**Kick-off: hotel delivery robot**

Hotel chains buy through our regional service partners. They want a robot that takes room-service orders from the desk to the guest's door at night, when one person runs the lobby. Staff enter the room number at the robot. It rides the lift, calls the guest and hands over the order. Plan for 2,000 a year.

**Load**
- Two orders per trip. Each guest can reach only their own.
- Each order weighs up to 10 kg and may be a box 260 wide, 220 high and 300 mm deep.
- Half a litre spilt with an order must not get out of its compartment.
- A compartment opens within 4 s. Whatever closes it presses on a hand with no more than 75 N.

**Travel**
- At most 460 mm wide, 500 mm deep and 1,100 mm high, to share a lift with guests. At most 60 kg empty.
- At least 1 m/s in corridors, 1:12 ramps, and door and lift sills of 10 mm.
- Eight hours on one charge.
- It notices luggage and table tops, and stops short of stairs leading down.

**Stopping**
- A red stop switch for the 22.3 mm panel hole of IEC 60947-5-1.
- With the switch pressed or the power gone, it holds itself on the ramp. Staff must still be able to wheel it away with a flat battery.

**Surroundings**
- Indoors, 10 to 40 °C, wiped with a wet cloth.
- It charges at our existing dock, which has two level sprung contacts, 76 and 100 mm above the floor, and gives 29.4 V at 6 A.
- The partner's technician changes the battery or a driven wheel on site with hand tools.

We build commercial service equipment. Assembly is by hand at benches, and we have no metal welding.

## Design

**Two boxes in a lift-sized footprint**

I start with the weights. The parts, with about 1 kg of leads, add up to 57 kg empty, so 77 kg laden. On a 1:12 ramp the slope pulls with 77 × 9.81 / 12 = 63 N, and rolling adds about 15 N. I add two cases of my own: a jolt of three times the wheel load at a sill, and a guest leaning on the top.

Two boxes side by side need 520 mm, and I have 460. So the compartments are stacked, with sills at 285 and 636 mm, above a low base that holds battery and wheels.

Side-hinged doors would sweep at least 320 mm into the place where the guest stands. Doors that both slide upward need another 285 mm above the upper bay, which makes 1,248 mm in all. Instead the lower door rises behind the upper one, and the upper door drops in front of the lower. Each travels 285 mm past an opening 256 high, and the robot stays 963 high. The doors are moulded ABS, 3 mm thick, and the upper one's ribs clear the lower door by 4 mm.

The lidar could sit on top, but there it would look over luggage. I put its scan plane at 223 mm, in a 28 mm slit between base and tower. Four steel posts, 20 mm thick and 64 long, carry the tower across the slit.

**Keeping the driven wheels on the floor**

Two driven wheels steer by their speed difference, and four casters stand at the corners. Fixed to one rigid chassis they fail at the first sill: with the front casters 10 mm up, the axle hangs 10 × 174 / 318 = 5.5 mm clear of the floor. Sprung wheels between fixed casters would reach the floor, but the payload would add nothing to their grip.

So each side gets a rocker, with the front caster at its nose and the driven wheel at its tail. Its pivot lies 85 mm ahead of the axle and, driving forward, 59 behind the caster's contact. The tyre therefore takes 59/144, or 41%, of the pivot's load, plus the push of a light, damped spring. I estimate 285 N on the two tyres laden and 230 N empty. The axle can move 16 mm up and 9 down.

The rocker is milled from 6061 bar. Its weakest section is the slotted neck, two cheeks 9.4 wide and 21 high. A jolt of 400 N at 78 mm gives 23 MPa there, against about 240 at yield. It turns on a 12 mm pin in PTFE-lined bushes.

The ramp needs 78 N × 0.07 m / 2 = 2.7 N m per wheel. I buy 140 mm hub motors rated at 5 N m. At 164 rpm they give 1.2 m/s with no gearbox. Each has a spring-applied brake of 4 N m. Together the brakes hold 2 × 4 / 0.07 = 114 N against 63. A pull knob in the back skin lifts each brake by cable, for a robot with no power.

**A chassis without welds**

Two side frames of 12 mm steel stand between a bottom plate and a deck of 3 mm. Tenons locate them, and M6 screws go into their edges. All are laser cut and powder coated. The frame's pivot leg is milled to 11 mm, because rolled plate varies too much for 0.2 mm of side play.

The tower has a 5 mm steel floor, extruded aluminium uprights, and a shelf and roof of 2 mm aluminium. Skins and bay liners are injection moulded, mostly in ABS. At 2,000 a year that pays in labour: thermoformed skins would need every opening trimmed and every screw boss bonded on. In return the walls need draft, and some openings need slides. Side and back walls hang from the roof with 2 mm free below. From 20 to 40 °C a wall 634 high grows about 1 mm.

Each liner is a tray. A separate ramp, 10 mm high, is solvent-welded into its mouth, since a moulded-in sill would trap the core. Behind it a superabsorbent mat, 270 × 320 mm and 3 thick, is held to the floor by removable tape.

**Doors that neither skew nor pinch**

Driven on one side only, a door's far guide would sit over 340 mm from a carriage 45 mm long, and the door could skew. So a cross shaft drives a belt on each side, and the door runs on two miniature ball rails. A worm gearmotor turns the shaft at 100 rpm. With 60 mm of belt per turn that is 100 mm/s, or 2.9 s for the travel. The current limit holds the drive to 36 N, which takes 36 × 9.55 mm = 0.34 N m of the motor's 0.5. The worm also locks the door.

**Power, sight and leads**

The dock's 29.4 V suits seven lithium-ion cells in series. I buy a pack of 25.2 V and 35 Ah, or 882 Wh, with seven 5 Ah cells in parallel. It lies low between the wheels. Two brass strips at the back meet the dock's contacts.

The main other bought units are the wheel driver, two computers, lidar, depth cameras, a 10.1 inch touchscreen, rails, belts and casters. One depth camera at each end looks down through the slit and sees the floor from 190 to 1,070 mm beyond the skirt. A third looks up for table tops. Safety edges guard front and back.

One contact of the stop switch opens the relay for wheels and doors and drops the brakes. The other disables the wheel driver. No software lies between.

Power and CAN climb one rear upright, and a network cable the other. Five inline plugs under the deck's flanks part tower from base. The front skin and the cap have service loops, so both are plugged in sight before they close.

**Building and mending it**

The battery goes on the bottom plate first, then its cover with the electronics, the side frames with their running gear, the casters and the hub motors. Deck, lidar and collar follow. The tower is built on the bench and bolted on with four M8 screws. Liners, doors, walls, cap and skirts close it, and the pack is plugged in just before the back skin goes on.

In service a hatch in the back skin comes off first, so that the skin's leads can be unplugged. After four skin screws and two stop screws the battery slides out backward, with the rear casters turned straight. A hub motor drops out below after four clamp screws, once its lead and brake cable are off.

**Check against the memo**

- Size: met, at 415 × 445 × 963 mm over the switches on the flank and the rear safety edge.
- Mass: 57 kg estimated against 60, to be weighed.
- Orders: met in size and load. The box, 260 × 300 mm, lies flat on the 270 × 320 mat behind the ramp and, 220 high, passes the 255 left above it. Order and liner, about 12 kg, jolted at three times their weight, put 3 × 118 N × 58 mm / 186 mm³ = 110 MPa into the 2 mm shelf, which yields at about 160. The lower bay stands on 5 mm steel. Each bay has its own locked door.
- Spill: met standing level, where a tray holds about 0.8 l with the dry mat in it. Nose-down on a 1:12 ramp the bare tray would hold only about 0.15 l, and a hard stop tips the liquid further. So the mat has to bind the spill: 0.27 × 0.32 m at 7 l/m² makes 0.6 l against 0.5. Whether it drinks fast enough, and binds half a litre of salty soup as well as of water, is to be tested in both cases. It is changed after a spill, and lifted out before the tray is wiped, since a wet cloth would use some of it up.
- Doors: 2.9 s, met. The lower door closes downward, so its weight of about 10 N adds to the drive: 46 N against 75, with the impact to be tested.
- Speed: 1.2 m/s at the motors' 24 V, met. At the pack's lowest 19.6 V it would be missed, with 1.2 × 19.6 / 24 = 0.98 m/s. So the controller must end the trip at 21 V, which leaves 1.05. With the pack nearly empty it is to be tested.
- Ramp: torque and brakes suffice. The tyres need a friction of about 0.3, so wet tile is to be tested.
- Sills: to be tested. From a standstill the front casters would need about 250 N, and the motors are rated for 143; their short peak of 257 would need a friction of 0.9. At 0.3 m/s the robot carries 3.5 J, and lifting the front casters takes 2.7 J, so it needs a run-up.
- Charge: 882 × 0.8 / 75 W = 9.4 h at my estimated mean draw, even with a fifth of the capacity lost, to be tested. A pack of 25.6 Ah, or 645 Wh, would last 8.6 h when new and fall short once it had lost a tenth. The larger one also leaves room for what the ballast draws.
- Stairs: the brakes stop it in 77 × 1.2² / (2 × 114) = 0.49 m, inside the 1.07 m it sees, if friction reaches 0.4. The rest leaves 0.48 s at full speed to notice the edge and apply the brakes. To be tested.
- Luggage and tables: missed at the flanks, where the pillars hide part of the lidar's view and no safety edge makes up for it. Elsewhere to be tested. The lidar sees luggage at 223 mm. Table tops show from about 0.7 m ahead, and nearer than that the robot relies on its map.
- Stop switch and dock contacts: met by design. The hand release needs no power, but its force and grip are to be tested, as are heat at 40 °C and wet wiping.
- On-site service: met by design for the battery. A wheel change is to be tested, as the motor's plugs sit under the deck.
- Room number, lift and guest call: not shown yet. Touchscreen, Wi-Fi and 4G are aboard, but the software, which must also open only the right guest's door, and the links to each hotel's lift and telephones have to be worked out.

The weak spots are mine. A tall robot on a small footprint tips easily: even on rigid wheels, 57 × 9.81 × 0.14 / 0.95 gives only 82 N at the top. On rockers I estimate that the rear casters lift at 40 N and that, with its casters against a sill, it overturns forward at about 65 N. So my own case of a guest leaning on the top is missed. The base must grow toward the 460 × 500 mm allowed, with casters and rocker pivots further out, and carry ballast. The 60 kg leave only 3 for both, so it has to be worked out how much weight must come off the tower. What push the robot then stands has to be worked out and tested, also in a hard stop; the ballast costs some range and braking distance. The flanks have no safety edge, and the pillars there hide part of the lidar's view. The back's edge, 5 mm thick, would not do there: the skirt lies 4.5 mm inside the tower, so it would stand only 0.5 mm proud. The wider base must carry an edge that stands clear of tower and switches, within the 460 mm, and its place, leads and board inputs have to be worked out. With a flat battery the doors stay locked, and away from the dock the model has no way for staff to get an order out: one must be worked out before release.

The model that follows has neither the wider base with its ballast nor the edges on the flanks yet. Both must be made, the software and links worked out, and every test named above passed on the changed robot, before release.

design.py (build123d, millimetres) builds the pieces and their assembly, and ends with product, the parts list, where each made piece names the folder of its shop programs. Its other words: bodies: what moves as one, the first standing still; joins: how the copies of a body hold; joints: a tree, each at 0 in the pose drawn; holds_by: the pair that keeps a setting, or hand, or load; stops: copies that meet at the end of a range; loops: pins that close a linkage; couples: gears, screws, belts and cables; rolls: how it runs on the floor; springs: their two ends; cables: drawn only; order: each copy with the way it comes from, and how far; show: about six seconds of the product at work; along: threaded on before the wire is fixed; bends: pressed aside as the other moves; carries: the load of its use; yearly: how many are made in a year; spec: the ratings, loads, sizes and flows of such a product; drives: what moves each axis; tools: tool points with their payload; harnesses: wires and cables with their ends, holds and runs, cut to length. Part 1 of 4:

FILE: design.py
"""Hotel delivery robot: a differential base on rockers, a tower with two bays behind belt-driven sliding doors, and a cap with a touchscreen."""

import functools
import math

from build123d import *


# Skin
HALF_W, HALF_D, CORNER_R = 205, 220, 70
WALL, SEAM, DRAFT = 3, 0.5, 1
RIB_T, RIB_H, WELL_T, SPRUE_D = 1.5, 4, 2.5, 6
SKIRT_Z, SKIRT_SEAM_Y, SKIRT_DRAFT, SKIRT_TUCK, SKIRT_LIP = (27.5, 213.5), 32, 0.6, 1.5, 13  # the flanks are drafted from the seam
SKIRT_HEM, HEM_RELIEF = 9, 2.5  # the lower lip leaves the casters room to swivel
SKIRT_SCREW_Y, SKIRT_SCREW_Z, SCREW_SINK = 22, (54, 184), 1.2  # the upper screw keeps clear of the deck's bend
STOP_Z, DISH_D, DISH_FLOOR_D, DISH_DEPTH = 150, 54, 40, 16
STOP_HOLE_D = 22.3  # IEC 60947-5-1 panel hole
SONAR_Z, SONAR_PITCH, SONAR_D, SONAR_SCREW_X, SONAR_Y = 193, 26, 16, 28, -207
LIGHT_Z, LIGHT_TIP_X, LIGHT_SLANT, LIGHT_END_X, LENS_END_Y, LENS_T = (155, 175), 75, 15, 197, -172, 2.2
LIGHT_BOX_X, LIGHT_BOX_Y, LIGHT_BOX_H, LIGHT_BOX_T, LIGHT_SCREW = (64, 200), (-209, -178), 30, 2, (56, 8)
STRIP, STRIP_X, STRIP_LEAD_X = (100, 10, 2.6), 126, 81
COVER_Z, COVER_SCREWS = 213, [(x, y) for x in (-105, 105) for y in (-150, 150)]
COLLAR_Z, PILLAR_X, PILLAR_Y = (241, 264), 135, (-122, 48)
COLLAR_SCREWS = [(x, y) for x in (-115, 115) for y in (-170, 0, 180)]
ROCKER_AT, RELEASE_AT, PORT_AT = (-57, 243), (-23, 246), (60, 252)  # y, z on the left flank
DEPTH_Y, DEPTH_Z, DEPTH_TILT, DEPTH_FOOT_Z, DEPTH_FOOT_T, DEPTH_SCREW_X = 184, 248, 30, 251, 1.5, 24  # a depth camera at each end looks down through the lidar slit
DEPTH_WINDOW = [(17.5, 174), (17.5, 194), (26, 213)]
UPWARD_AT, UPWARD_TILT, UPWARD_WINDOW = (-92, -176, 212), 20, (35, 18)  # a third looks up from deep under the collar, for table tops and overhangs
SILL_Z, WALL_TOP_Z, SHOULDER_Y, BACK_HALF_W = 267, 900, -160, 140
WALL_GAP, LIP_LAP = 2, 3  # side and back walls hang from the roof, with room to grow above the collar
NOSE_HALF_W, NOSE_Y, NOSE_R, FRAME_TOP_Z, FRAME_T = 180, -198, 48, 926, 3.5
SLOT_X, SLOT_Z = (185, 200), (320, 885)
BRUSH_Y, BRUSH_REACH = -154.5, 11
BAY_W, BAY_H, BAY_R, BAY_Z = 320, 256, 15, (285, 636)  # each door opens past its bay
LINER_Y, LINER_T, LIP_END_Y = (-171, 195), 3, -172
LINER_DROP, RAMP_H, RAMP_ANGLE, RAMP_CREST_Y, RAMP_T, RAMP_SINK = 12, 10, 25, 3, 2.2, 1  # the liner is a tray behind its sill
LINER_SCREW_X, LINER_SCREW_Z, LINER_BOSS = 60, 40, 12
BAY_MAT, BAY_MAT_Y = (270, 320, 3), 186  # it lies flat between the ramp's toe and the tray's rounded back edge
CAP_RIM_Z, CAP_BROW_Z, BROW_X = 945, 922, (183, 199)
BAND_HALF_W = 120
BAND_ROWS = [(-225, 946), (-180, 952.5), (-135, 956.5), (-90, 958.7), (-45, 960.3), (0, 961.8), (45, 963.3), (90, 963), (135, 960), (180, 955), (225, 948)]
SCREEN_Y, SCREEN_Z, SCREEN_TILT, WINDOW, DISPLAY = -20, 961.1, 2, (227, 129), (235, 143, 5)
DISPLAY_SINK, GASKET_T, STRAP_X, STRAP_Y = 4.2, 1, 127, (-66, 20)  # the straps squeeze the foam by 30%
GLASS, GLASS_SEAT, PANEL_T = (243, 151, 1.5), 2, 0.5  # the glass is sealed to the cap all round the window
CAMERA_Y, CAMERA_WINDOW_D, CAMERA_SEAT_Z, CAMERA_Z, CAMERA_SCREW_X = -170, 19, 951.8, 938, 14
SOUND_Y, SOUND_R, SOUND_ARC, SOUND_W = 105, 63, 96, 2
MEMBRANE_W, MEMBRANE_T = 14, 0.4
CAP_SCREW_Y, CAP_SCREW_Z, CAP_SCREW_X = 25, 922, 105
SIDE_TAB_Y, BACK_TAB_X, FRAME_TAB_X, TAB_INSET, FRAME_TAB_Y = (-100, 0, 110), 55, 105, 15, -181
FRAME_SCREW_X, FRAME_SEAT_Y = 100, -178
STIFFENER_Z, STIFFENER_X, STIFFENER_Y, FIN_Y, WALL_PIN_AT, WALL_PIN = (270, 892), 184, (-22, 8), -124, (189, -17), (5, 16)
HATCH, HATCH_T, HATCH_Z, HATCH_SCREW_X, HATCH_BOSS_L = (150, 58), 2.5, 150, 68, 8
FAN_X, FAN_Z, FAN_PITCH, FAN_Y = 106, 145, 40, 209
CONTACT, CONTACT_Z, CONTACT_PITCH, CONTACT_STUD_X = (110, 12, 2), 88, 24, 35
CONTACT_BLOCK, CONTACT_SCREW_X, CONTACT_EAR_Y = (124, 46), 70, 209
REAR_SCREWS = [(-50, 50), (50, 50), (-105, 184), (105, 184)]
KNOB_Z, KNOB_D, KNOB_TRAVEL, KNOB_DISH_D, KNOB_DISH_DEPTH, KNOB_BUSH_D = 87, 18, 12, 42, 12, 8  # a pull knob for each wheel lifts its brake
BOWDEN_SAG = (90, 58)  # y, z: each knob's sheath is 159 long, and hangs in a bow that leaves its rocker free
BUMPER_W, REAR_BUMPER_T, REAR_BUMPER_Z, REAR_BUMPER_END_Y, BUMPER_LEAD_X = 8, 5, 40, 178, -70
FRONT_BUMPER_L, FRONT_BUMPER_T, FRONT_BUMPER_Z = 110, 8, 50  # the skirt gives 1 mm before it presses this strip

# Doors
DOOR_EDGE_Y, DOOR_TRAVEL, DOOR_GAP = -162, 285, 2
LOWER_DOOR_Z = (SILL_Z + DOOR_GAP, CAP_BROW_Z - DOOR_GAP - DOOR_TRAVEL)
UPPER_DOOR_Z = (LOWER_DOOR_Z[0] + DOOR_TRAVEL, CAP_BROW_Z - DOOR_GAP)
LOWER_HALF_W, LOWER_Y, LOWER_R = 191, -209, 59
LUG_T, LUG_H, LUG_Z, LUG_SEAT = 2.5, 20, 85, 14

# Chassis
PLATE_T, SHEET_T, PAD = 3, 2, (200, 30, 6)
BOTTOM_Z, DECK_Z, FLANGE_X, FLANGE_Y, REAR_FLANGE_Y = 33, 195, (196.5, 200.3), (15, 100), 208
WHEEL_D, WHEEL_W, WHEEL_X, AXLE_D, AXLE_FLATS = 140, 45, 165, 16, 12
AXLE_Z, LEAD_X, AXLE_NOTCH = WHEEL_D / 2, 100, (64, 84)
SIDE_X, SIDE_T, BOOM_Z, BOOM_END_Y, LEG_Y, FOOT_H, TOE_Y = 122, 12, 160, 158, (59, 95), 22, 189
SIDE_ROOM, SEAT_W, SEAT_TOP_Z = 13.2, 11, 70  # whatever straddles the rolled plate leaves it this room; at the pivot it is milled to size
TENON_Y, TENON, LEG_SCREW_Y, BOOM_SCREW_Y, EDGE_THREAD_L = 85, (10, 2.5), 67, 148, 15
CABLE_NOTCHES, NOTCH_Z = [(-138, -108), (108, 138)], 180
PIVOT, PIVOT_D, SWING = (-TENON_Y, 56), 12, (-6, 11)  # y, z, and degrees. Each arm rocks between front caster and drive wheel, so both share the payload
ARM_W, ARM_Y, ARM_Z, NECK_Z, FORK_Y, FORK_PLAY = 32, (-134, 22), (45, 100), 79, (-96, -31), 0.2
BUSH_D, BUSH_L, BUSH_FLANGE, PIVOT_PIN_D = 14, 9, (20, 1), 11.98  # ISO 3547 wrapped bushes: the seat is H7, the pin f7
CLAMP, CLAMP_HOLES, CLAMP_GAP, ARM_THREAD_L = (30, 42, 12), (16, 29), 0.5, 14  # its screws are tightened to 10 N m
STRUT_Y, STRUT_Z, STRUT_PIN_D, DAMPER_D, DAMPER_Z, DAMPER_ROD_D, SPRING_Z = -40, (60, 180), 6, 20, (106, 146), 6, (120, 168)
SPRING_D, SPRING_WIRE, SPRING_COILS, SPRING_FREE = 30, 3, 7, 54  # 6 N/mm: 36 N as it stands, 8 at full droop and 87 at full bump
CASTER_X, CASTER_Y, CASTER_D, CASTER_TRAIL, CASTER_H, CASTER_HOLES, CASTER_WELL_D = 134, 159, 75, 15, ARM_Z[1], (56, 30), 120
CASTER_PAD, CASTER_PAD_Y, PAD_SCREW_Y = (74, 82, 8), 142, (111, 127)
POST_D, POST_X, POST_Y = 20, 152, (-102, 28)
BATTERY, BATTERY_STRIP, BATTERY_PAD, PAD_SQUEEZE, BATTERY_PLAY = (180, 240, 89), (30, 200, 10), (110, 30, 5), 1.5, 1.5
BATTERY_STOP_W, BATTERY_PAD_Z, BATTERY_STOP_SCREW = 124, 72, (40, 165)
TRAY_Y, TRAY_SCREW = (-136, 196), (104, 78)
LIDAR_Y, LIDAR_D, LIDAR_NECK_D, LIDAR_HOLES, LIDAR_PLATE_HOLES = -160, 76, 64, (40, 40), (104, 40)
CABLE_HOLE_D, DECK_CABLE, FLOOR_CABLE, ROOF_CABLE = 26, (156, -6), (179, 2), (178, 92)
DECK_WINDOW_W, DECK_WINDOW_Y = 170, (-92, 168)

# Tower frame and door drives; pairs are (lower door, upper door)
FLOOR_TOP, FLOOR_T, ROOF_Z, FLOOR_INSET, ROOF_INSET = SILL_Z, 5, 899, 6.2, 7.5
UPRIGHT_X, PROFILE, REAR_UPRIGHT_Y = 165.5, 20, 135
UPRIGHT_PORTS, PORT_THREAD_L, UPRIGHT_BACK_Y, SHELF_SCREW_Y = [(170, -118), (170, -63)], 16, -58.5, -94
RAIL_X, RAIL_Y, RAIL_L, RAIL_PITCH, RAIL_H, RAIL_WEB = (172, 180), (-105, -74), 370, 25, 8, 3.5  # MGN12
RAIL_SCREW_Z, RAIL_STOP_Z, SWITCH_Z, SWITCH_WEB = (-100, 0, 100), 175, 212, 7.5
CARRIAGE, CARRIAGE_HOLES = (13, 27, 45), 20  # MGN12H
LUG_SCREW_Y, SHAFT_Y, SHAFT_Z = (-141, -133), (-140, -38), 922
BELT_PITCH, BELT_L, BELT_W, BELT_T, PULLEY_TEETH, PULLEY_D = 3, 1263, 6, 1.2, 20, 18.3  # HTD 3M
GRIP_SCREW_Y, GRIP_DEPTH, BELT_GAP, IDLER_W, GUARD_T, GUARD_LIP_W, GUARD_LIP_Z = 5.5, 7.5, 1, 11, 1, 15, 16.5
SHAFT_D, SHAFT_HALF_L, SHAFT_FLAT, SHAFT_PLAY = 8, 194, 0.5, 0.01
BEARING_X, BEARING, BEARING_BLOCK, BLOCK_BORE, BLOCK_SCREW_Y, BEARING_PRESS = 160, (8, 16, 5), (12, 25, 33), 14, 7, 0.01  # 688
GEARBOX_X, GEARBOX, GEARBOX_HOLES = 70, (28, 58, 40), [(y, z) for y in (-12, 28) for z in (-11, 14)]
BRACKET_SCREWS = [(-28, -10), (-28, 26)]

# Boards: middle x, middle y, length, width
POWER_BOARD, MOTION_BOARD, DOOR_BOARD = (0, 152, 150, 84), (48, -94, 80, 76), (75, 77, 96, 88)
COMPUTER, DISPLAY_COMPUTER, DRIVER = (-43, -94, 88, 76), (-65, 80, 100, 76), (0, 30, 97, 150)
BOARD_T, BOARD_R, BOARD_HOLE_D, BOARD_HOLE_INSET, STANDOFF_H, DRIVER_HOLES = 1.6, 3, 3.2, 4.5, 8, (60, 140)
SKIRT_HEADER, SKIRT_PEGS = (-12, -27.5), (10.7, -5.8)  # Micro-Fit 2x6: middle of its pins; pitch and offset of its pegs
SPEAKER_Y, SPEAKER_SCREW_X = 160, 43
AERIAL_AT, AERIAL_Z, AERIAL_PITCH, AERIAL_ANGLE, AERIAL_SCREW_Y = (-40, 198), 931, 60, (170, 15, 40, 2), 9
LINK_NETS = ["+12V", "+5V", "GND", "COIL", "BRAKE_LOW", "BRAKE_OFF", "PRECHARGE", "GND", "VSENSE", "DOCKED", "DRIVE_SENSE", "CANH", "CANL", "DRIVE_ON", "REAR_BUMPER"]
TRUNK_NETS = ["+24V_DOOR", "+24V", "CANH", "GND", "GND", "CANL"]
SKIRT_NETS = ["+12V", "COIL", "ENABLE", "GND", "+5V", "TRIG", "ECHO", "GND", "+5V", "LIGHT_LOW", "+5V", "LIGHT_LOW"]
DRIVER_NETS, BRAKE_NETS = ["CANH", "CANL", "GND", "ENABLE"], ["+24V_BRAKE", "BRAKE_LOW"]

# Sockets of the bought units, about each unit's middle
PLUGS = {"JST PH 2": (5.8, 4.5), "JST PH 3": (7.8, 4.5), "JST PH 4": (9.8, 4.5), "JST PH 5": (11.8, 4.5), "JST PH 8": (17.8, 4.5), "JST XH 2": (7.3, 5.7), "JST XH 4": (12.3, 5.7),
         "JST XH 6": (17.3, 5.7), "JST GH 4": (6.2, 4.2), "JST GH 15": (20, 4.2), "XT60": (15.5, 8.2), "MR30": (11.7, 5.5), "RJ45": (13.5, 13)}
HEADER_H, LAN_Z, DRIVER_H, DRIVER_SOCKET_Z, TIE_MOUNT_H = 6, 7.5, 31, 20, 4
DRIVER_SOCKETS = {"left phases": (-1, 28, "MR30"), "left encoder": (-1, 52, "JST PH 8"), "right phases": (1, 28, "MR30"), "right encoder": (1, 52, "JST PH 8"),
                  "can": (1, -45, "JST XH 4")}
DRIVER_SUPPLY = (25, 48)
COMPUTER_SOCKETS = {"lidar": (24, -28, "JST PH 5"), "serial": (28, -10, "JST PH 3"), "usb": (-2, 30, "JST PH 4"), "supply": (20, 28, "JST XH 2"),
                    "upward": (-6, 17, "JST GH 4"), "front": (16, 15, "JST GH 4"), "rear": (32, 15, "JST GH 4")}
DISPLAY_SOCKETS = {"panel": (-12, -30, "JST GH 15"), "camera": (28, -30, "JST GH 4"), "supply": (36, 0, "JST XH 2"), "speaker": (30, 28, "JST PH 2")}
COMPUTER_LAN, DISPLAY_LAN, AERIAL_SOCKETS = ((-24, 38), (0, 1, 0)), ((-50, 6), (-1, 0, 0)), [(-30, 32), (-12, 32), (6, 32)]
BATTERY_PLUG, DISPLAY_PLUG, CAMERA_SOCKET, MOTOR_SOCKET = (66, 108), (-20, -10, -8.1), (0, 10, -4.7), (-19, 82, 4)
LEAD_BOOT, UPWARD_BOOT_Z, STOP_BODY_L, FAN_T, BARREL_L = 12, -7, 26, 10, 28

# Sizes that follow from those above
BOTTOM_TOP, DECK_TOP, FLOOR_Z, ROOF_TOP = BOTTOM_Z + PLATE_T, DECK_Z + PLATE_T, FLOOR_TOP - FLOOR_T, ROOF_Z + SHEET_T
POST_L, SPRING_L, FOOT_Z = FLOOR_Z - DECK_TOP, SPRING_Z[1] - SPRING_Z[0], CASTER_H + CASTER_PAD[2]
FORK_W, CLAMP_SEAT_Z = SEAT_W + 2 * BUSH_FLANGE[1] + FORK_PLAY, AXLE_Z - AXLE_FLATS / 2 + CLAMP_GAP
BATTERY_Z, CLAMP_Z = BOTTOM_TOP + BATTERY_STRIP[2], AXLE_Z - AXLE_FLATS / 2 - CLAMP[2]
TRAY_Z, BATTERY_STOP_Y = BATTERY_Z + BATTERY[2] + BATTERY_PLAY, BATTERY[1] / 2 + BATTERY_PAD[2] - PAD_SQUEEZE
LINER_Z, LIGHT_MID_Z = [z - LINER_DROP for z in BAY_Z], sum(LIGHT_Z) / 2
SHELF_TOP = LINER_Z[1] - PAD[2]
LINER_TAB_Y, WALL_FOOT_Z = LINER_Y[1] + LINER_BOSS, COLLAR_Z[1] + WALL_GAP
UPRIGHT_L, MID_Z = ROOF_Z - FLOOR_TOP, (ROOF_Z + FLOOR_TOP) / 2
CARRIAGE_Z = (MID_Z - DOOR_TRAVEL / 2, MID_Z + DOOR_TRAVEL / 2)
CARRIER_X = [x + CARRIAGE[0] for x in RAIL_X]
BELT_X = [x - BELT_W / 2 - BELT_GAP for x in CARRIER_X]
BELT_R = (PULLEY_D + BELT_T) / 2
GRIP_Y = (SHAFT_Y[0] + BELT_R, SHAFT_Y[1] - BELT_R)
IDLER_Z = SHAFT_Z - (BELT_L - PULLEY_TEETH * BELT_PITCH) / 2
CAP_TAB_INSET, KNOB_SEAT_Y = WALL + 0.5, TOE_Y + SHEET_T
CLEARANCE, PITCH, LEAD_IN = {3: 3.4, 4: 4.5, 5: 5.5, 6: 6.6, 8: 9}, {3: 0.5, 4: 0.7, 5: 0.8, 6: 1, 8: 1.25}, 0.5
CLINCH_HOLE = {3: 4.2, 4: 5.4, 5: 6.4}  # for self-clinching nuts and standoffs
PILOT, TAPPING_HOLE = 2.3, 3.6  # for 2.9 tapping screws

SIDES, HANDS, DOORS = (-1, 1), (("left", -1), ("right", 1)), (0, 1)
UP, DOWN, LEFT, RIGHT, FRONT, BACK = (0, 0, 1), (0, 0, -1), (-1, 0, 0), (1, 0, 0), (0, -1, 0), (0, 1, 0)
CUT, KEEP = Mode.SUBTRACT, Mode.INTERSECT


# Features

def slope(degrees):
    return math.tan(math.radians(degrees))


def about(middle, size):
    return (middle - size / 2, middle + size / 2)


def grid(along_x, along_y, x=0, y=0):
    return [(x + i * along_x / 2, y + j * along_y / 2) for i in SIDES for j in SIDES]


def board_holes(board):
    x, y, length, width = board
    return grid(length - 2 * BOARD_HOLE_INSET, width - 2 * BOARD_HOLE_INSET, x, y)


def facing(point, way):
    """A work plane through point that looks along way; its x is the product's x, or y on a flank."""
    return Plane(point, x_dir=(0, 1, 0) if abs(Vector(way).X) > 0.5 else (1, 0, 0), z_dir=way)


def spots(where, way):
    """The places of a feature: one point, or a list of them."""
    return Locations(*[facing(point, way).location for point in (where if isinstance(where, list) else [where])])


def block(x, y, z, mode=Mode.ADD):
    with Locations((min(x), min(y), min(z))):
        Box(*(abs(b - a) for a, b in (x, y, z)), align=Align.MIN, mode=mode)


def peg(where, way, d, length, taper=0, mode=Mode.ADD):
    """Round bosses or holes that narrow along way by taper degrees."""
    with spots(where, way), Locations((0, 0, length / 2)):
        if taper:
            Cone(d / 2, d / 2 - length * slope(taper), length, mode=mode)
        else:
            Cylinder(d / 2, length, mode=mode)


def pad(where, way, size, length, r=0, taper=0, mode=Mode.ADD):
    """Rectangular pads, ribs or pockets with corner radius r that narrow along way by taper degrees."""
    with BuildPart() as one:
        for run in (0, length) if taper else (0,):
            less = run * slope(taper)
            with BuildSketch(Plane.XY.offset(run)):
                if r:
                    RectangleRounded(size[0] - 2 * less, size[1] - 2 * less, r - less)
                else:
                    Rectangle(size[0] - 2 * less, size[1] - 2 * less)
        if taper:
            loft(ruled=True)
        else:
            extrude(amount=length)
    with spots(where, way):
        add(one.part, mode=mode)


def prism(plane, corners, length, r=0, taper=0, mode=Mode.ADD):
    with BuildSketch(plane) as outline:
        Polygon(*corners, align=None)
        if r:
            fillet(outline.vertices(), r)
    extrude(outline.sketch, length, dir=plane.z_dir, taper=taper, mode=mode)


def turned(profile, axis=Axis.Z, mode=Mode.ADD):
    """Revolves corners (radius, height) about z, or (radius, x) about x."""
    with BuildSketch(Plane.XZ) as section:
        Polygon(*(p if axis == Axis.Z else p[::-1] for p in profile), align=None)
    revolve(section.sketch, axis, mode=mode)


def holes(points, d, z, depth):
    with BuildSketch(Plane.XY.offset(z)) as pattern:
        with Locations(*points):
            Circle(d / 2)
    extrude(pattern.sketch, depth, mode=CUT)


def bent(plane, line, t, width):
    """Sheet t thick along a mid-line, bent at an inside radius of t, evenly about the plane."""
    with BuildSketch(plane.offset(-width / 2)) as section:
        with BuildLine():
            FilletPolyline(*line, radius=1.5 * t)
        trace(line_width=t)
    extrude(section.sketch, width, dir=plane.z_dir)


def boss(tips, way, length, d=6.5, pilot=PILOT, depth=None):
    """Moulded screw bosses from their tips along way to the wall, with cored pilot holes."""
    with BuildPart() as one:
        peg((0, 0, 0), UP, d, length + 0.5, -DRAFT)
        peg((0, 0, 0), UP, pilot, depth or length, 0.6, CUT)
    with spots(tips, way):
        add(one.part)


def well(seats, way, depth, d, hole):
    """Moulded screw wells whose floors bear at seats, and which open depth further along way."""
    with BuildPart() as room:
        peg((0, 0, WELL_T), UP, d, depth, -2 * DRAFT)
        peg((0, 0, 0), UP, hole, WELL_T)
    peg(seats, way, d + 4, depth - 1, -2 * DRAFT)
    with spots(seats, way):
        add(room.part, mode=CUT)


def socket(mouth, way, size, depth):
    """A shrouded header for a plug of that size."""
    inward = tuple(-v for v in way)
    pad(mouth, inward, (size[0] + 2, size[1] + 2), depth)
    pad(mouth, inward, (size[0] + 0.4, size[1] + 0.4), depth - 1, mode=CUT)


# Skin: each shell is cut from these bodies, and keeps the robot's origin

@functools.cache
def column(half_w, front_y, r, z0, z1, inset=0):
    with BuildPart() as body:
        pad((0, 0, z0), UP, (2 * (half_w - inset), -2 * (front_y + inset)), z1 - z0, r - inset)
    return body.part


def skirt_flank_x(y, z):
    return HALF_W - abs(y - SKIRT_SEAM_Y) * slope(SKIRT_DRAFT) - (SKIRT_Z[1] - z) * slope(SKIRT_TUCK)


@functools.cache
def skirt_body(end, inset=0):
    """The front (end -1) or back (end 1) half of the skirt, drafted from the seam."""
    length = HALF_D - end * SKIRT_SEAM_Y - inset
    with BuildPart() as square:
        for run in (0, length):
            y, less = SKIRT_SEAM_Y + end * run, inset + run * slope(SKIRT_DRAFT)
            flank = [(skirt_flank_x(y, z) - inset, z) for z in (SKIRT_Z[0] + less, SKIRT_Z[1] - less)]
            with BuildSketch(Plane.XZ.offset(-y)):
                Polygon(*flank, *[(-x, z) for x, z in flank[::-1]], align=None)
        loft(ruled=True)
        fillet([e for e in square.edges().group_by(Axis.Y)[0 if end < 0 else -1] if abs(e.center().X) > 1], CORNER_R - inset)
    with BuildPart() as under_pillars:
        add(square.part)
        block((-HALF_W - 1, HALF_W + 1), PILLAR_Y, (DECK_Z, COLLAR_Z[0]), KEEP)
    with BuildPart() as body:
        add(square.part)
        for z, r in zip(SKIRT_Z, (6, 5)):
            fillet([e for e in body.edges() if abs(e.center().Z - z) < 8 and abs(e.center().Y - SKIRT_SEAM_Y) > 1], r - inset)
        if not inset:
            add(under_pillars.part)
    return body.part


@functools.cache
def skirt_opening(inset, z0, z1, relief=0):
    waist, end = HALF_W - inset, HALF_D - inset + relief
    right = [(waist - (end + SKIRT_SEAM_Y) * slope(SKIRT_DRAFT), -end), (waist, SKIRT_SEAM_Y), (waist - (end - SKIRT_SEAM_Y) * slope(SKIRT_DRAFT), end)]
    with BuildPart() as body:
        with BuildSketch(Plane.XY.offset(z0)) as plan:
            Polygon(*right, *[(-x, y) for x, y in right[::-1]], align=None)
            fillet([v for v in plan.vertices() if abs(v.Y) > end - 1], CORNER_R - inset)
        extrude(amount=z1 - z0)
    return body.part


@functools.cache
def light_window(grow=0):
    z0, z1, tip = LIGHT_Z[0] - grow - SEAM, LIGHT_Z[1] + grow + SEAM, LIGHT_TIP_X - 2 * (grow + SEAM)
    end = LIGHT_END_X + min(grow, 0)
    with BuildPart() as body:
        prism(Plane.XZ.offset(HALF_D - CORNER_R + 8), [(tip, z0), (end, z0), (end, z1), (LIGHT_TIP_X + LIGHT_SLANT - grow / 2, z1)], CORNER_R, 2, SKIRT_DRAFT)
    return body.part


def sunk_hole(seat, way, d, mode=CUT):
    """A screw hole across the pull with a shallow seat for its head, as a side core forms it."""
    peg(seat, way, 2 * d + 1, 60, -2 * DRAFT, mode)
    peg(Vector(seat) - Vector(way) * 4, way, CLEARANCE[d], 4, mode=mode)


SKIRT_SCREWS = [((s * (skirt_flank_x(SKIRT_SCREW_Y, z) - SCREW_SINK), SKIRT_SCREW_Y, z), (s, 0, 0)) for s in SIDES for z in SKIRT_SCREW_Z]
DISH_TAPER = math.degrees(math.atan((DISH_D - DISH_FLOOR_D) / 2 / DISH_DEPTH))
LIGHT_SCREWS = grid(*[2 * v for v in LIGHT_SCREW], 0, LIGHT_MID_Z)
HATCH_PILOTS = [(s * HATCH_SCREW_X, HALF_D - HATCH_T, HATCH_Z) for s in SIDES]


def knobs(y):
    return [(s * LEAD_X, y, KNOB_Z) for s in SIDES]


def make_base_front_shell():
    with BuildPart() as scoop:  # the facet under each light, whose edge runs down toward the middle
        with BuildSketch(Plane.XY.offset(LIGHT_Z[0] + 1)):
            Polygon((LIGHT_TIP_X - 1, -HALF_D - 1), (150, -HALF_D - 1), (LIGHT_TIP_X + 2, -HALF_D + 1.2), align=None)
        with BuildSketch(Plane.XY.offset(100)):
            Polygon((31, -HALF_D - 2.3), (107, -HALF_D - 2.3), (34, -HALF_D - 0.1), align=None)
        loft(ruled=True)
    with BuildPart() as inside:
        add(skirt_body(-1, WALL))
        for x, z in zip(FLANGE_X, SKIRT_SCREW_Z):  # lands that bear on the chassis flanges
            seats = [(s * (x + 5), FLANGE_Y[0], z) for s in SIDES]
            pad(seats, BACK, (10, 7), SKIRT_SEAM_Y - FLANGE_Y[0], mode=CUT)
            pad(seats, FRONT, (10, 7), HALF_D, taper=-SKIRT_DRAFT, mode=CUT)
    with BuildPart() as shell:
        add(skirt_body(-1))
        add(inside.part, mode=CUT)
        add([skirt_opening(SKIRT_LIP, DECK_Z, COLLAR_Z[0]), skirt_opening(SKIRT_HEM, 0, BOTTOM_TOP, HEM_RELIEF)], mode=CUT)
        pad([(x, -HALF_D + WALL - 0.5, 108) for x in (-120, -60, 60, 120)], BACK, (RIB_T, 64), 2 * RIB_H, taper=DRAFT)
        peg((0, -HALF_D + 1, STOP_Z), BACK, DISH_D + 2 * WALL, DISH_DEPTH + WALL - 1, DISH_TAPER)
        peg((0, -HALF_D, STOP_Z), BACK, DISH_D, DISH_DEPTH, DISH_TAPER, CUT)
        peg((0, -HALF_D, STOP_Z), BACK, STOP_HOLE_D, 2 * DISH_DEPTH, mode=CUT)
        peg([(s * SONAR_PITCH / 2, -HALF_D, SONAR_Z) for s in SIDES], BACK, SONAR_D + 0.4, WALL, mode=CUT)
        boss([(s * SONAR_SCREW_X, SONAR_Y, SONAR_Z) for s in SIDES], FRONT, HALF_D - WALL + SONAR_Y)
        boss([(x, LIGHT_BOX_Y[0], z) for x, z in LIGHT_SCREWS], FRONT, HALF_D - WALL + LIGHT_BOX_Y[0])
        for tool in (light_window(), scoop.part):
            add([tool, tool.mirror(Plane.YZ)], mode=CUT)
        for seat, way in SKIRT_SCREWS:
            sunk_hole(seat, way, 4)
    return shell.part


def make_base_back_shell():
    inner = HALF_D - WALL
    with BuildPart() as shell:
        add(skirt_body(1))
        add(skirt_body(1, WALL), mode=CUT)
        add([skirt_opening(SKIRT_LIP, DECK_Z, COLLAR_Z[0]), skirt_opening(SKIRT_HEM, 0, BOTTOM_TOP, HEM_RELIEF)], mode=CUT)
        pad((0, inner + 0.5, HATCH_Z), FRONT, (HATCH[0] + 5, HATCH[1] + 5), 2.5, 8)
        pad((0, HALF_D, HATCH_Z), FRONT, (HATCH[0] + 0.6, HATCH[1] + 0.6), HATCH_T, 6, mode=CUT)
        pad((0, HALF_D, HATCH_Z), FRONT, (HATCH[0] - 28, HATCH[1] - 8), 6, 4, mode=CUT)
        pad((0, HALF_D, CONTACT_Z), FRONT, (CONTACT_BLOCK[0] + 0.6, CONTACT_BLOCK[1] + 0.6), WALL, 6, mode=CUT)
        boss([(x, y - HATCH_BOSS_L, z) for x, y, z in HATCH_PILOTS], BACK, HATCH_BOSS_L - 2)
        peg([(x, y - HATCH_BOSS_L, z) for x, y, z in HATCH_PILOTS], BACK, PILOT + 0.1, HATCH_BOSS_L, 0.6, CUT)  # right through boss and ledge
        peg(knobs(HALF_D - 1), FRONT, KNOB_DISH_D + 2 * WALL, KNOB_DISH_DEPTH + WALL - 1, DISH_TAPER)
        peg(knobs(HALF_D), FRONT, KNOB_DISH_D, KNOB_DISH_DEPTH, DISH_TAPER, CUT)
        peg(knobs(HALF_D), FRONT, KNOB_D + 3, 2 * KNOB_DISH_DEPTH, mode=CUT)
        peg((BUMPER_LEAD_X, HALF_D, REAR_BUMPER_Z), FRONT, BUMPER_W - 2, WALL, mode=CUT)
        boss([(s * CONTACT_SCREW_X, CONTACT_EAR_Y, CONTACT_Z) for s in SIDES], BACK, inner - CONTACT_EAR_Y)
        for rows, length in ((range(-2, 3), 42), ((-3, 3), 28)):  # air leaves by the fan on the left, and comes in on the right
            pad([(s * FAN_X, HALF_D, FAN_Z + 6 * row) for s in SIDES for row in rows], FRONT, (length, 3), WALL, mode=CUT)
        boss([(x, FAN_Y, z) for x, z in grid(FAN_PITCH, FAN_PITCH, -FAN_X, FAN_Z)], BACK, inner - FAN_Y)
        well([(x, REAR_FLANGE_Y, z) for x, z in REAR_SCREWS], BACK, HALF_D - REAR_FLANGE_Y, 9, CLEARANCE[4])
    return shell.part


def make_service_hatch():
    with BuildPart() as hatch:
        pad((0, 0, 0), UP, HATCH, HATCH_T, 5.7, 2 * DRAFT)
        holes([(s * HATCH_SCREW_X, 0) for s in SIDES], CLEARANCE[3], 0, HATCH_T)
        for s in SIDES:
            pad((0, s * (HATCH[1] / 2 - 5.2), 0), DOWN, (HATCH[0] - 40, RIB_T), RIB_H, taper=DRAFT)
    return hatch.part


@functools.cache
def make_light_lens_right():
    with BuildPart() as flange:
        add(skirt_body(-1, WALL))
        add(skirt_body(-1, WALL + 1.5), mode=CUT)
        add(light_window(3), mode=KEEP)
    with BuildPart() as channel:
        add(skirt_body(-1, LENS_T))
        add(light_window(-2.5), mode=KEEP)
    with BuildPart() as lens:
        add(skirt_body(-1))
        add(skirt_body(-1, WALL), mode=CUT)
        add(light_window(-0.2), mode=KEEP)
        add(flange.part)
        add(channel.part, mode=CUT)
        block((0, HALF_W), (LENS_END_Y, 0), SKIRT_Z, CUT)
    return lens.part


def make_light_lens_left():
    with BuildPart() as lens:
        add(make_light_lens_right())
        mirror(about=Plane.YZ, mode=Mode.REPLACE)
    return lens.part


def light_box(inset=0):
    (x0, x1), (rim, back) = LIGHT_BOX_X, LIGHT_BOX_Y
    with BuildPart() as body:
        pad(((x0 + x1) / 2, rim, 0), BACK, (x1 - x0 - 2 * inset, LIGHT_BOX_H - 2 * inset), back - rim - inset, 4 - inset, DRAFT)
    return body.part


def behind_lens():
    return column(HALF_W - 4, -HALF_D, CORNER_R, *about(0, 4 * LIGHT_BOX_H), WALL + 2.5)


def make_light_box():
    """A white reflector, whose floor carries the LED strip well behind the lens."""
    rim, back = LIGHT_BOX_Y
    with BuildPart() as box:
        add(light_box())
        pad((LIGHT_SCREW[0] + 1, rim, 0), BACK, (16, 2 * LIGHT_SCREW[1] + 9), WELL_T)
        add(light_box(LIGHT_BOX_T), mode=CUT)
        add(behind_lens(), mode=KEEP)
        peg([(LIGHT_SCREW[0], rim, s * LIGHT_SCREW[1]) for s in SIDES], BACK, CLEARANCE[3], WELL_T, mode=CUT)
        peg((STRIP_LEAD_X, back, 0), FRONT, 12, LIGHT_BOX_T, mode=CUT)
    return box.part


def make_top_cover():
    under = COVER_Z - WALL
    with BuildPart() as cover:
        add(skirt_opening(SKIRT_LIP + SEAM, under, COVER_Z))
        chamfer(cover.edges().group_by(Axis.Z)[-1], 1.5)
        pad([(x, 0, under) for x in (-44, 44)], DOWN, (RIB_T, 390), RIB_H, taper=DRAFT)
        pad([(x, 30, under) for x in (-95, 95)], DOWN, (RIB_T, 330), RIB_H, taper=DRAFT)
        pad([(0, y, under) for y in (-105, -10, 85, 180)], DOWN, (260, RIB_T), RIB_H, taper=DRAFT)
        holes([(0, LIDAR_Y)], LIDAR_NECK_D + 3, under, WALL)
        pad((*UPWARD_AT[:2], under), UP, UPWARD_WINDOW, WALL, 2, -DRAFT, CUT)
        holes([(s * POST_X, y) for s in SIDES for y in POST_Y], POST_D + 1, under, WALL)
        holes([(s * DECK_CABLE[0], DECK_CABLE[1]) for s in SIDES], CABLE_HOLE_D + 6, under, WALL)
        well([(x, y, DECK_TOP) for x, y in COVER_SCREWS], UP, COVER_Z - DECK_TOP, 9, CLEARANCE[4])
    return cover.part


@functools.cache
def collar_body(inset=0):
    """A tray over the lidar slit, on a hollow pillar at each flank."""
    top, size, foot = (0, 0, COLLAR_Z[1]), (2 * (HALF_W - inset), 2 * (HALF_D - inset)), COLLAR_Z[1] - SKIRT_Z[1] - SEAM
    with BuildPart() as pillars:
        for s in SIDES:
            pad((s * HALF_W, sum(PILLAR_Y) / 2, COLLAR_Z[1]), DOWN, (2 * (HALF_W - PILLAR_X - inset), PILLAR_Y[1] - PILLAR_Y[0] - 2 * inset), foot, 15 - inset, DRAFT)
        pad(top, DOWN, size, foot, CORNER_R - inset, DRAFT, KEEP)
    with BuildPart() as body:
        pad(top, DOWN, size, COLLAR_Z[1] - COLLAR_Z[0] - inset, CORNER_R - inset, DRAFT)
        fillet(body.edges().group_by(Axis.Z)[0], 4 - inset)
        add(pillars.part)
    return body.part


FLANK_OUT = (-math.cos(math.radians(DRAFT)), 0, -math.sin(math.radians(DRAFT)))
DEPTH_SCREWS = grid(2 * DEPTH_SCREW_X, 2 * DEPTH_Y)
UPWARD_SCREWS = [(x, UPWARD_AT[1]) for x in about(UPWARD_AT[0], 2 * DEPTH_SCREW_X)]


def on_flank(y, z, out=0):
    return Vector(-HALF_W + (COLLAR_Z[1] - z) * slope(DRAFT), y, z) + Vector(FLANK_OUT) * out


def service_openings(mode=CUT):
    x = -HALF_W + WALL + 1
    pad((x, *ROCKER_AT), LEFT, (12.9, 19.2), 50, taper=-DRAFT, mode=mode)
    peg((x, *RELEASE_AT), LEFT, 12.2, 50, -DRAFT, mode)
    pad((x, *PORT_AT), LEFT, (24.2, 10.2), 50, taper=-DRAFT, mode=mode)


def make_collar():
    floor = COLLAR_Z[0] + WALL
    with BuildPart() as collar:
        add(collar_body())
        add(collar_body(WALL), mode=CUT)
        pad([(x, 0, floor) for x in (-90, 90)], UP, (RIB_T, 2 * HALF_D - 12), 2 * RIB_H, taper=DRAFT)
        pad((0, 2.5, floor), UP, (RIB_T, 301), 2 * RIB_H, taper=DRAFT)
        pad([(0, y, floor) for y in (-145, 90, 150)], UP, (2 * HALF_W - 20, RIB_T), 2 * RIB_H, taper=DRAFT)
        boss([(x, y, FLOOR_Z) for x, y in COLLAR_SCREWS], DOWN, FLOOR_Z - floor, depth=13)
        boss([(x, y, DEPTH_FOOT_Z) for x, y in DEPTH_SCREWS], DOWN, DEPTH_FOOT_Z - floor)
        for end in SIDES:
            prism(Plane.XY.offset(COLLAR_Z[0]), [(end * s * x, end * y) for s in SIDES for x, y in DEPTH_WINDOW[::s]], WALL, 3, mode=CUT)
        service_openings()
    return collar.part


def door_lug_holes(which):
    return [((s * (CARRIER_X[which] + SHEET_T), LUG_SCREW_Y[which], z), (s, 0, 0)) for s in SIDES for z in about(CARRIAGE_Z[which], 2 * LUG_Z)]


def door(half_w, front_y, r, outline, which, drilled, cross_ribs):
    """A ribbed panel that wraps round the front corners, with two lugs a side that reach back through the slots."""
    z0, z1, lug_x = outline[0][1], outline[-1][1], CARRIER_X[which] + SHEET_T
    with BuildPart() as lugs:
        for s in SIDES:
            for z in about(CARRIAGE_Z[which], 2 * LUG_Z):
                (neck, tip), (low, high) = about(LUG_SCREW_Y[which], LUG_SEAT), about(z, LUG_H)
                prism(Plane.YZ.offset(min(s * lug_x, s * (lug_x + LUG_T))), [(neck, low), (tip, low + 4), (tip, high - 4), (neck, high)], LUG_T)
                pad((s * (lug_x + LUG_T / 2), neck, z), FRONT, (LUG_T, LUG_H), 45, taper=-SKIRT_DRAFT)
        for point, way in door_lug_holes(which) if drilled else ():
            peg(point, way, CLEARANCE[3], LUG_T, mode=CUT)
        add(column(half_w, front_y, r, z0, z1, 0.2), mode=KEEP)
    with BuildPart() as panel:
        add(column(half_w, front_y, r, z0, z1))
        add(column(half_w, front_y, r, z0, z1, WALL), mode=CUT)
        prism(Plane.XZ.offset(-DOOR_EDGE_Y), [*outline, *[(-x, z) for x, z in outline[::-1]]], CORNER_R, mode=KEEP)
        pad([(x, front_y + WALL, (z0 + z1) / 2) for x in (-120, -40, 40, 120)], BACK, (RIB_T, z1 - z0 - 4), RIB_H, taper=DRAFT)
        pad([(0, front_y + WALL, z0 + 8 + k * (z1 - z0 - 16) / 3) for k in range(cross_ribs)], BACK, (260, RIB_T), RIB_H, taper=DRAFT)
        add(lugs.part)
    return panel.part


def make_upper_door(drilled=True):
    (z0, z1), low = UPPER_DOOR_Z, WALL_TOP_Z + SEAM - DOOR_GAP
    return door(HALF_W, -HALF_D, CORNER_R, [(HALF_W, z0), (HALF_W, low), (BROW_X[1], low), (BROW_X[0], z1)], 1, drilled, 1)  # no cross rib passes the lower door's top


def make_lower_door(drilled=True):
    plan, top = (LOWER_HALF_W, LOWER_Y, LOWER_R), LOWER_DOOR_Z[1]
    with BuildPart() as ledge:  # it closes the slot in front of the upper bay's sill
        pad((0, LOWER_Y + WALL, top - WALL / 2), BACK, (2 * HALF_W, WALL), DOOR_EDGE_Y - LOWER_Y - WALL, taper=SKIRT_DRAFT)
        add(column(*plan, *LOWER_DOOR_Z, 1), mode=KEEP)
        add(column(NOSE_HALF_W, NOSE_Y, NOSE_R, *LOWER_DOOR_Z, -DOOR_GAP), mode=CUT)
    with BuildPart() as panel:
        add([door(*plan, [(HALF_W, z) for z in LOWER_DOOR_Z], 0, drilled, 4), ledge.part])
    return panel.part


def roof_tab(screw, way, reach):
    """A forked tab that lies on the roof under a screw, from a wall that is reach away along way"""
    middle, inward = Vector(*screw, ROOF_TOP + 1.25), tuple(-v for v in way)
    pad(middle + Vector(way) * reach, inward, (14, 2.5), reach + 5)
    pad(middle, inward, (CLEARANCE[3], 2.5), 5, mode=CUT)
    peg((*screw, ROOF_TOP), UP, CLEARANCE[3], 2.5, mode=CUT)


def make_front_frame(drilled=True):
    foot = COLLAR_Z[1] + 0.2
    with BuildPart() as sill:
        add(column(HALF_W, -HALF_D, CORNER_R, foot, SILL_Z))
        fillet(sill.edges().group_by(Axis.Z)[-1], 2)
        pad((0, SHOULDER_Y, (foot + SILL_Z) / 2), FRONT, (3 * HALF_W, SILL_Z - foot), HALF_D + SHOULDER_Y + 1, taper=0.55, mode=KEEP)
    with BuildPart() as returns:
        for z in BAY_Z:
            pad((0, LIP_END_Y, z + BAY_H / 2), FRONT, (BAY_W + 3, BAY_H + 3), 30, BAY_R + 1.5, -DRAFT)
        add(column(NOSE_HALF_W, NOSE_Y, NOSE_R, foot, FRAME_TOP_Z, 1), mode=KEEP)
    with BuildPart() as frame:
        add(column(NOSE_HALF_W, NOSE_Y, NOSE_R, foot, FRAME_TOP_Z))
        block(about(0, 2 * (SLOT_X[1] - SEAM)), (SHOULDER_Y, SHOULDER_Y + WALL), (foot, WALL_TOP_Z))
        add(sill.part)
        add(column(NOSE_HALF_W, NOSE_Y, NOSE_R, foot, FRAME_TOP_Z, FRAME_T), mode=CUT)
        block((-HALF_W, HALF_W), (SHOULDER_Y + WALL, HALF_D), (foot, FRAME_TOP_Z), CUT)
        add(returns.part)
        for z in BAY_Z:
            pad((0, LIP_END_Y, z + BAY_H / 2), FRONT, (BAY_W, BAY_H), 30, BAY_R, -DRAFT, CUT)
        for s in SIDES:
            block([s * x for x in SLOT_X], (SHOULDER_Y, SHOULDER_Y + WALL), SLOT_Z, CUT)
            well((s * FRAME_SCREW_X, FRAME_SEAT_Y, MID_Z), FRONT, FRAME_SEAT_Y - NOSE_Y, 8, CLEARANCE[3])
            roof_tab((s * FRAME_TAB_X, FRAME_TAB_Y), FRONT, FRAME_TAB_Y - NOSE_Y - 1)
        if drilled:  # where the sprue stood, behind the doors
            peg((0, NOSE_Y, MID_Z), BACK, SPRUE_D, FRAME_T, mode=CUT)
    return frame.part


@functools.cache
def liner_body(inset=0):
    """A tub about the middle of its mouth's lower edge. Its floor is level, so its roof has the draft of both."""
    depth, width, height = LINER_Y[1] - LINER_Y[0] - inset, BAY_W + 2 * (LINER_T - inset), BAY_H + LINER_DROP + LINER_T - 2 * inset
    with BuildPart() as body:
        for y in (0, depth):
            less = 2 * y * slope(DRAFT)
            with BuildSketch(Plane.XZ.offset(-y)):
                with Locations((0, inset + (height - less) / 2)):
                    RectangleRounded(width - less, height - less, BAY_R + LINER_T - inset)
        loft(ruled=True)
        fillet(body.edges().group_by(Axis.Y)[-1], BAY_R - inset)
    return body.part


def ramp_body(inset=0):
    """A wedge across a liner's mouth, let into its floor; inset gives the hollow under it."""
    foot, crest = LINER_T - RAMP_SINK, LINER_T + RAMP_H - inset / math.cos(math.radians(RAMP_ANGLE))
    toe = RAMP_CREST_Y + (crest - LINER_T) / slope(RAMP_ANGLE)
    if inset:
        section = [(inset, foot), (toe + RAMP_SINK / slope(RAMP_ANGLE), foot), (RAMP_CREST_Y, crest)]
    else:
        section = [(0, foot), (toe, foot), (toe, LINER_T), (RAMP_CREST_Y, crest), (0.2, crest - 2)]
    with BuildPart() as body:
        prism(Plane.YZ.offset(-BAY_W), section, 2 * BAY_W)
        add(liner_body(foot), mode=KEEP)
    return body.part


def make_bay_sill():
    """Solvent-welded into a liner: spills and small goods stay behind it, and a box slides up over it."""
    with BuildPart() as sill:
        add(ramp_body())
        add(ramp_body(RAMP_T), mode=CUT)
    return sill.part


def make_bay_liner():
    tip = LINER_TAB_Y - LINER_Y[0]
    with BuildPart() as rebate:  # for the sill
        add(ramp_body())
        block(about(0, 2 * BAY_W), (0, RAMP_CREST_Y), (0, LINER_T + RAMP_H))
        add(liner_body(LINER_T - RAMP_SINK), mode=KEEP)
    with BuildPart() as liner:
        add(liner_body())
        add(liner_body(LINER_T), mode=CUT)
        add(rebate.part, mode=CUT)
        for s in SIDES:
            peg((s * LINER_SCREW_X, tip, LINER_SCREW_Z), FRONT, 6.5, LINER_BOSS, -2 * DRAFT)
            peg((s * LINER_SCREW_X, tip, LINER_SCREW_Z), FRONT, PILOT + 0.2, 10, 1.6, CUT)
        peg((0, tip + 2, BAY_H / 2), FRONT, 4, LINER_BOSS + 2, -DRAFT)  # stub of the sprue
    return liner.part


def wall_lips(face, way, spans):
    """Joggled lips along a wall: one drops inside the collar, the others rise inside the cap"""
    inward, along = tuple(-v for v in way), facing(face, way).x_dir
    for (a, b), z, rise, reach in [(spans[0], WALL_FOOT_Z, -1, WALL_GAP + LIP_LAP), *[(span, WALL_TOP_Z, 1, SEAM + LIP_LAP) for span in spans[1:]]]:
        middle = Vector(face) + along * (a + b) / 2
        pad(middle + Vector(inward) * (WALL - 1) + (0, 0, z - rise * 1.25), inward, (b - a, 2.5), 3)
        pad(middle + Vector(inward) * (WALL + 0.4) + (0, 0, z + rise * (reach - 2.5) / 2), inward, (b - a, reach + 2.5), 2.4)


@functools.cache
def make_side_wall_right():
    z0, z1, front = WALL_FOOT_Z, WALL_TOP_Z, SHOULDER_Y + SEAM
    first, last = STIFFENER_Y[1] + 1, 145  # the first rib places the stiffener
    with BuildPart() as wall:
        add(column(HALF_W, -HALF_D, CORNER_R, z0, z1))
        add(column(HALF_W, -HALF_D, CORNER_R, z0, z1, WALL), mode=CUT)
        block((BACK_HALF_W, HALF_W), (front, HALF_D), (z0, z1), KEEP)
        block((SLOT_X[1], HALF_W - 2), (front, front + 2.5), (z0, z1))
        pad([(HALF_W - WALL, y, MID_Z) for y in (first, (first + last) / 2, last)], LEFT, (RIB_T, 600), RIB_H, taper=DRAFT)
        pad([(HALF_W - WALL, (first + last) / 2, MID_Z + 140 * k) for k in range(-2, 3)], LEFT, (last - first, RIB_T), RIB_H, taper=DRAFT)
        wall_lips((HALF_W, 0, 0), RIGHT, [(-148, 148), (-148, CAP_SCREW_Y - 15), (CAP_SCREW_Y + 15, 148)])
        for y in SIDE_TAB_Y:
            roof_tab((HALF_W - TAB_INSET, y), RIGHT, TAB_INSET - 5)
    return wall.part


def make_side_wall_left():
    with BuildPart() as wall:
        add(make_side_wall_right())
        mirror(about=Plane.YZ, mode=Mode.REPLACE)
    return wall.part

def wall_stiffener_section():
    """A box behind the door drives, with a fin that runs forward outside the carriers."""
    (y0, y1), x0, x1 = STIFFENER_Y, STIFFENER_X, HALF_W - WALL
    with BuildSketch() as void:
        with Locations(((x0 + x1) / 2, (y0 + y1) / 2)):
            Rectangle(x1 - x0 - 4, y1 - y0 - 4)
        with Locations(WALL_PIN_AT):
            Circle(WALL_PIN[0] / 2 + 2, mode=CUT)
        fillet(void.vertices(), 0.8)
    with BuildSketch() as section:
        Polygon((x1, FIN_Y), (x1, y1), (x0, y1), (x0, y0), (x1 - 3, y0), (x1 - 2, FIN_Y), align=None)
        fillet(section.vertices(), 0.8)
        add(void.sketch, mode=CUT)
        with Locations(WALL_PIN_AT):
            Circle(WALL_PIN[0] / 2, mode=CUT)
    return section.sketch


def make_wall_stiffener():
    """Bonded to a side wall with an elastic adhesive; the pin in its foot drops into the tower floor."""
    with BuildPart() as stiffener:
        extrude(wall_stiffener_section(), (STIFFENER_Z[1] - STIFFENER_Z[0]) / 2, both=True)
    return stiffener.part


def make_back_wall():
    half, inner = BACK_HALF_W - SEAM, HALF_D - WALL
    with BuildPart() as wall:
        block((-half, half), (inner, HALF_D), (WALL_FOOT_Z, WALL_TOP_Z))
        for s in SIDES:  # laps behind the side walls
            block((s * (half - 2.5), s * half), (inner - 2, inner), about(MID_Z, 600))
            block((s * (half - 2.5), s * (half + 4)), (inner - 2.8, inner - 0.8), about(MID_Z, 600))
        pad([(x, inner, MID_Z) for x in (-100, 0, 100)], FRONT, (RIB_T, 600), RIB_H, taper=DRAFT)
        pad([(0, inner, MID_Z + 140 * k) for k in range(-2, 3)], FRONT, (260, RIB_T), RIB_H, taper=DRAFT)
        pad([(s * LINER_SCREW_X / 2, inner, LINER_Z[1] + LINER_SCREW_Z / 2) for s in SIDES], FRONT, (RIB_T, 30), inner - LINER_TAB_Y - SHEET_T - SEAM, taper=DRAFT)  # a push goes into the shelf
        wall_lips((0, HALF_D, 0), BACK, [(-130, 130), about(0, 2 * CAP_SCREW_X - 30)])
        for s in SIDES:
            roof_tab((s * BACK_TAB_X, HALF_D - TAB_INSET), BACK, TAB_INSET - 5)
    return wall.part


@functools.cache
def cap_body(inset=0):
    """A drafted rim under a crown whose middle band arches from front to back and blends into level shoulders."""
    foot, drop = WALL_TOP_Z + SEAM, 1.05 * inset
    with BuildPart() as body:
        for y, top in BAND_ROWS:
            high, low, blend = top - drop, CAP_RIM_Z - drop, CAP_RIM_Z - drop + (top - CAP_RIM_Z) / 10
            with BuildSketch(Plane.XZ.offset(-y)):
                with BuildLine():
                    Line((-BAND_HALF_W, high), (BAND_HALF_W, high))
                    for s in SIDES:
                        Bezier((s * BAND_HALF_W, high), (s * 136, high), (s * 144, blend), (s * 160, blend), (s * 210, low))
                    Polyline((-210, low), (-210, foot - 5), (210, foot - 5), (210, low))
                make_face()
        loft()
        pad((0, 0, foot), UP, (2 * (HALF_W - inset), 2 * (HALF_D - inset)), 80, CORNER_R - inset, DRAFT, KEEP)
        if not inset:
            crown = [f for f in body.faces() if f.normal_at().Z > 0.5]
            fillet([e for f in crown for e in f.edges() if sum(e in g.edges() for g in crown) == 1], 3)
    return body.part


SCREEN = Plane((0, SCREEN_Y, SCREEN_Z), x_dir=RIGHT, z_dir=(0, -slope(SCREEN_TILT), 1))
CAP_SEAT = (CAP_SCREW_Z - WALL_TOP_Z) * slope(DRAFT) + SCREW_SINK
CAP_SCREWS = [((s * (HALF_W - CAP_SEAT), CAP_SCREW_Y, CAP_SCREW_Z), (s, 0, 0)) for s in SIDES] + [((s * CAP_SCREW_X, HALF_D - CAP_SEAT, CAP_SCREW_Z), BACK) for s in SIDES]
BROW = [(BROW_X[1], WALL_TOP_Z + SEAM), (BROW_X[0], CAP_BROW_Z), (-BROW_X[0], CAP_BROW_Z), (-BROW_X[1], WALL_TOP_Z + SEAM)]


def strap_z(y):
    return SCREEN_Z + (y - SCREEN_Y) * slope(SCREEN_TILT) - DISPLAY_SINK - DISPLAY[2] - 2.2


def glass_seat(mode=CUT):
    pad(SCREEN.offset(-GLASS_SEAT).origin, -SCREEN.z_dir, [v + 0.6 for v in GLASS[:2]], WALL, 2, -3, mode)


def sound_slot(width):
    with BuildSketch() as slot:
        with BuildLine(mode=Mode.PRIVATE):
            middle = CenterArc((0, SOUND_Y), SOUND_R, 90 - SOUND_ARC / 2, SOUND_ARC)
        SlotArc(middle, width)
    return slot.sketch


def make_cap():
    with BuildPart() as fittings:
        for s in SIDES:
            for y in STRAP_Y:
                boss((s * STRAP_X, y, strap_z(y)), UP, 15, depth=7)
            boss((s * CAMERA_SCREW_X, CAMERA_Y, CAMERA_Z), UP, 20, 5, 1.7, 8)
            pad((s * 75, 120, 950), UP, (RIB_T, 120), 20, taper=-0.6)
        pad((0, -115, 949), UP, (260, RIB_T), 15, taper=-0.6)
        pad((0, 75, 953), UP, (260, RIB_T), 15, taper=-0.6)
        add(cap_body(WALL / 2), mode=KEEP)
    with BuildPart() as cap:
        add(cap_body())
        add(cap_body(WALL), mode=CUT)
        add(fittings.part)
        glass_seat()
        prism(Plane.XZ, BROW, HALF_D + 1, mode=CUT)
        with BuildSketch(Plane.XY.offset(CAP_RIM_Z)):
            with Locations((0, SCREEN_Y)):
                RectangleRounded(*WINDOW, 2)
            with Locations((0, CAMERA_Y)):
                Circle(CAMERA_WINDOW_D / 2 - 2)
            add(sound_slot(SOUND_W))
        extrude(amount=30, mode=CUT)
        peg((0, CAMERA_Y, CAMERA_SEAT_Z), UP, CAMERA_WINDOW_D + 0.3, 5, -DRAFT, CUT)
        for seat, way in CAP_SCREWS:
            sunk_hole(seat, way, 3)
    return cap.part


# Chassis

CASTERS = [(s * CASTER_X, end * CASTER_Y) for end in SIDES for s in SIDES]
TENONS, LEG_SCREWS = grid(2 * SIDE_X, 2 * TENON_Y), grid(2 * SIDE_X, 2 * LEG_SCREW_Y)
DECK_SCREWS = LEG_SCREWS + grid(2 * SIDE_X, 2 * BOOM_SCREW_Y)
FRONT_PAD_SCREWS, REAR_PAD_SCREWS = ([(s * SIDE_X, end * y) for s in SIDES for y in PAD_SCREW_Y] for end in SIDES)
TOE_SCREW_Z, TOE_THREAD_L = about(FOOT_Z + FOOT_H / 2, 10), 8
POSTS = [(s * POST_X, y) for s in SIDES for y in POST_Y]
BATTERY_STOP_SCREWS = grid(*[2 * v for v in BATTERY_STOP_SCREW])
TRAY_SCREWS = grid(2 * TRAY_SCREW[0], 2 * TRAY_SCREW[1])
TRAY_STANDOFFS = [p for board in (POWER_BOARD, MOTION_BOARD, COMPUTER) for p in board_holes(board)]
DRIVER_STUDS = grid(*DRIVER_HOLES, *DRIVER[:2])
CASTER_SCREWS = [p for c in CASTERS for p in grid(*CASTER_HOLES, *c)]
LIDAR_PLATE_SCREWS = grid(*LIDAR_PLATE_HOLES, 0, LIDAR_Y)


def strut_stroke(swing):
    """How far a damper is pushed in when its arm has swung up by so many degrees."""
    eye = Vector(STRUT_Y - PIVOT[0], STRUT_Z[0] - PIVOT[1]).rotate(Axis.Z, swing) + PIVOT
    return STRUT_Z[1] - STRUT_Z[0] - (eye - (STRUT_Y, STRUT_Z[1])).length


STROKE = [strut_stroke(swing) for swing in SWING]


def chassis_plate(z, flange_x, lip_z, screw_z):
    """A plate with slots for the side frames' tenons, and a flange at each flank for the skirt's clinch nuts."""
    mid, x = z + PLATE_T / 2, flange_x - PLATE_T / 2
    pad((0, 0, z), UP, (2 * flange_x - 4 * PLATE_T, 2 * REAR_FLANGE_Y - 4 * PLATE_T), PLATE_T, 55)
    bent(Plane.XZ.offset(-sum(FLANGE_Y) / 2), [(-x, lip_z), (-x, mid), (x, mid), (x, lip_z)], PLATE_T, FLANGE_Y[1] - FLANGE_Y[0])
    pad([(*p, z) for p in TENONS], UP, (SIDE_ROOM, TENON[0] + 0.4), PLATE_T, mode=CUT)
    for s in SIDES:
        peg((s * flange_x, SKIRT_SCREW_Y, screw_z), (-s, 0, 0), CLINCH_HOLE[4], PLATE_T, mode=CUT)
